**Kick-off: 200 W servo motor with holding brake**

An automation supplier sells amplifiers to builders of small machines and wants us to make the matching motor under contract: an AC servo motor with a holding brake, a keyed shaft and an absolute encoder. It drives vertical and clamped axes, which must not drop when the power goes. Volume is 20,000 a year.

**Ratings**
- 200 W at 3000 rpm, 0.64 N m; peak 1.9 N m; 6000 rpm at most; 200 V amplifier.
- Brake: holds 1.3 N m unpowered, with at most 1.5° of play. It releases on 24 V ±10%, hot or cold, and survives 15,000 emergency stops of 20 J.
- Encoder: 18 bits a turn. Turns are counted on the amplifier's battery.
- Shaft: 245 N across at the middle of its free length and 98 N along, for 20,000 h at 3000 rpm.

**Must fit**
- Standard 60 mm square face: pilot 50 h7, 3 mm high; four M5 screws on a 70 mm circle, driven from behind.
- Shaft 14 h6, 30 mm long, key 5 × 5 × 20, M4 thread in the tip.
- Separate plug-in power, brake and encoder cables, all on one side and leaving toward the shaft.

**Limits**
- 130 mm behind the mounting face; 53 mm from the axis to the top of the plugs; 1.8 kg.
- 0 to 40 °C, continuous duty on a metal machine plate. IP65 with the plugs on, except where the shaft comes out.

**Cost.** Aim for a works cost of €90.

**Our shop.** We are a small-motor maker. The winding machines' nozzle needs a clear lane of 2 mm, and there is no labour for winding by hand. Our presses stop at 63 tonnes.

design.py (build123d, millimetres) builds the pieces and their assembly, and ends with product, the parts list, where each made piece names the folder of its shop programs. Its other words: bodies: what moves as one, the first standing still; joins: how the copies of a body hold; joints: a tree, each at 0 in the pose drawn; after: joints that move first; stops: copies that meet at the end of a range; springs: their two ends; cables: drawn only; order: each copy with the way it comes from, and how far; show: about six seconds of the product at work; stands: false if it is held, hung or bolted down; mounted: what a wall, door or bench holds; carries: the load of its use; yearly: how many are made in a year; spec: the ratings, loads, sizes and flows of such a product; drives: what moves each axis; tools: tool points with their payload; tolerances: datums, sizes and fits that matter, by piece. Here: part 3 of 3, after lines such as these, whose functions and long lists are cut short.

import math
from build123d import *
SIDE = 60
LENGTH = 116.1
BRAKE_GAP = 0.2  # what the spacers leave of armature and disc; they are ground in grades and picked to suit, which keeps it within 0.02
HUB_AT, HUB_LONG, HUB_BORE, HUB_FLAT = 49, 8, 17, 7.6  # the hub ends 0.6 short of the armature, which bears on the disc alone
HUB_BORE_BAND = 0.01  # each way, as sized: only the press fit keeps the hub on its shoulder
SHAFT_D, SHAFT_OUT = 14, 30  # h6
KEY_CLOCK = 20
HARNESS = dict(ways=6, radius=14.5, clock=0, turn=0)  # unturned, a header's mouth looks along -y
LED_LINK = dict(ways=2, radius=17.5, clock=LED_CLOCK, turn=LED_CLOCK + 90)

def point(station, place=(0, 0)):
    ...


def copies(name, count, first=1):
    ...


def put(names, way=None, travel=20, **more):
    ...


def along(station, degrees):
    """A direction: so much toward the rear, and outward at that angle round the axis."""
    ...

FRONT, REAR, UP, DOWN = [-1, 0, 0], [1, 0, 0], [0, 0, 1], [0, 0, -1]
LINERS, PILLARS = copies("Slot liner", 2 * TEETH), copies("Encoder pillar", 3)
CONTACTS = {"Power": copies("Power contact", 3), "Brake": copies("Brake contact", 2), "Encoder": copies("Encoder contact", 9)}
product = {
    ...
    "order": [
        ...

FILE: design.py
        {"group": "base", "steps": [put("Encoder base-1"), put(PILLARS, FRONT), put("Encoder LED-1", REAR), put("Fixed grating-1", REAR)]},
        {"group": "board", "steps": [put("Encoder board-1"), put(["Harness header-1", "LED header-1"], REAR)]},
        {"group": "cover", "steps": [put("Encoder cover-1"), put("Encoder gasket-1", UP), put("@Encoder socket", UP), put(copies("Tapping screw", 2), UP)]},  # the harness goes through the window, plug first
        put("Front flange-1"),
        put("O-ring-1", REAR, 10),
        put("Wave washer-1", REAR),
        put("@rotor", REAR, 50),
        put("@frame", REAR, 95),
        put("@housing", REAR, 55),  # a guide sleeve in the bearing seat centres the shaft, which is turned until the spline drops in; the brake stays shut
        put(["Rear bearing inner ring-1", "Rear bearing outer ring-1"], REAR),
        put("Circlip-1", REAR),
        put("Bearing retainer-1", REAR),
        put(copies("Retainer screw", 3), REAR),
        put(copies("Tie screw", 4), REAR, 100),
        put("@base", REAR),
        put("Encoder hub-1", REAR),
        put("Hub screw-1", REAR),
        put("Code disc-1", REAR),  # on wet adhesive: it is shifted under a microscope until its track runs true within 0.003 on the motor's own bearings, then cured by ultraviolet
        put("Turn magnet-1", REAR),
        put("@board", REAR),
        put(copies("Encoder screw", 3), REAR, 25),
        put("LED plug-1", along(0, LED_LINK["turn"] - 90), 4),
        put("Cover gasket-1", REAR, 25),
        put("Harness plug-1", along(0, HARNESS["turn"] - 90), 4),  # with the cover held beside the motor
        put("@cover", REAR, 30),
        put(copies("Cover screw", 4), REAR, 30),
        put([f"{name} gasket-2" for name in CONTACTS], UP),
        put(["Power plug-1", "Power gland nut-1"], UP),
        put(copies("Plug screw", 4), UP),
        put(["Brake plug-1", "Brake gland nut-1"], UP),
        put(copies("Plug screw", 2, 5), UP),
        put(["Encoder plug-1", "Encoder gland nut-1"], UP),
        put(copies("Encoder plug screw", 4), UP),
        put("Key-1", along(0, KEY_CLOCK), 10),
    ],
    "show": [
        {"move": {"brake": BRAKE_GAP}, "seconds": 0.5},
        {"move": {"shaft": 1080}, "seconds": 2.5},
        {"move": {"shaft": 990}, "seconds": 0.7},
        {"move": {"shaft": 0}, "seconds": 2},
        {"move": {"brake": 0}, "seconds": 0.5},
    ],
    "tolerances": {"Brake hub": {"features": [{"at": [-HUB_BORE / 2, 0, HUB_LONG / 2], "size": [-HUB_BORE_BAND, HUB_BORE_BAND]}]}},
    "stands": False,
    "mounted": ["Front flange-1"],
    "carries": [{"on": ["Shaft-1"], "newtons": 245}],
    "spec": {
        "size": [LENGTH + SHAFT_OUT, SIDE, None], "grams": 1600, "volts": 200, "watts": 200,
        "ip": 65,  # with the plugs on, and except for the gap round the shaft, which has no oil seal
        "mates": [["Front flange-1", "PCD 70"]],
        # 150 N of springs give 2 N m on the two faces of the disc at friction 0.35, and the rated 1.3 down to 0.23.
        # The coil has 487 ampere-turns, and 306 at 130 C and 10% low; these still open a gap of 0.28. The widest new gap is 0.22, and 20000 stops of 22 J wear off about 0.05.
        "work": [{"drive": "brake", "by": "motor", "out": "brake", "travel": BRAKE_GAP, "newtons": 0, "rated": 250}],
        "loads": [{"on": "Shaft-1", "newtons": 98, "way": REAR, "at": point(-SHAFT_OUT)}, {"joint": "shaft", "newton_metres": 1.9}],
    },
}
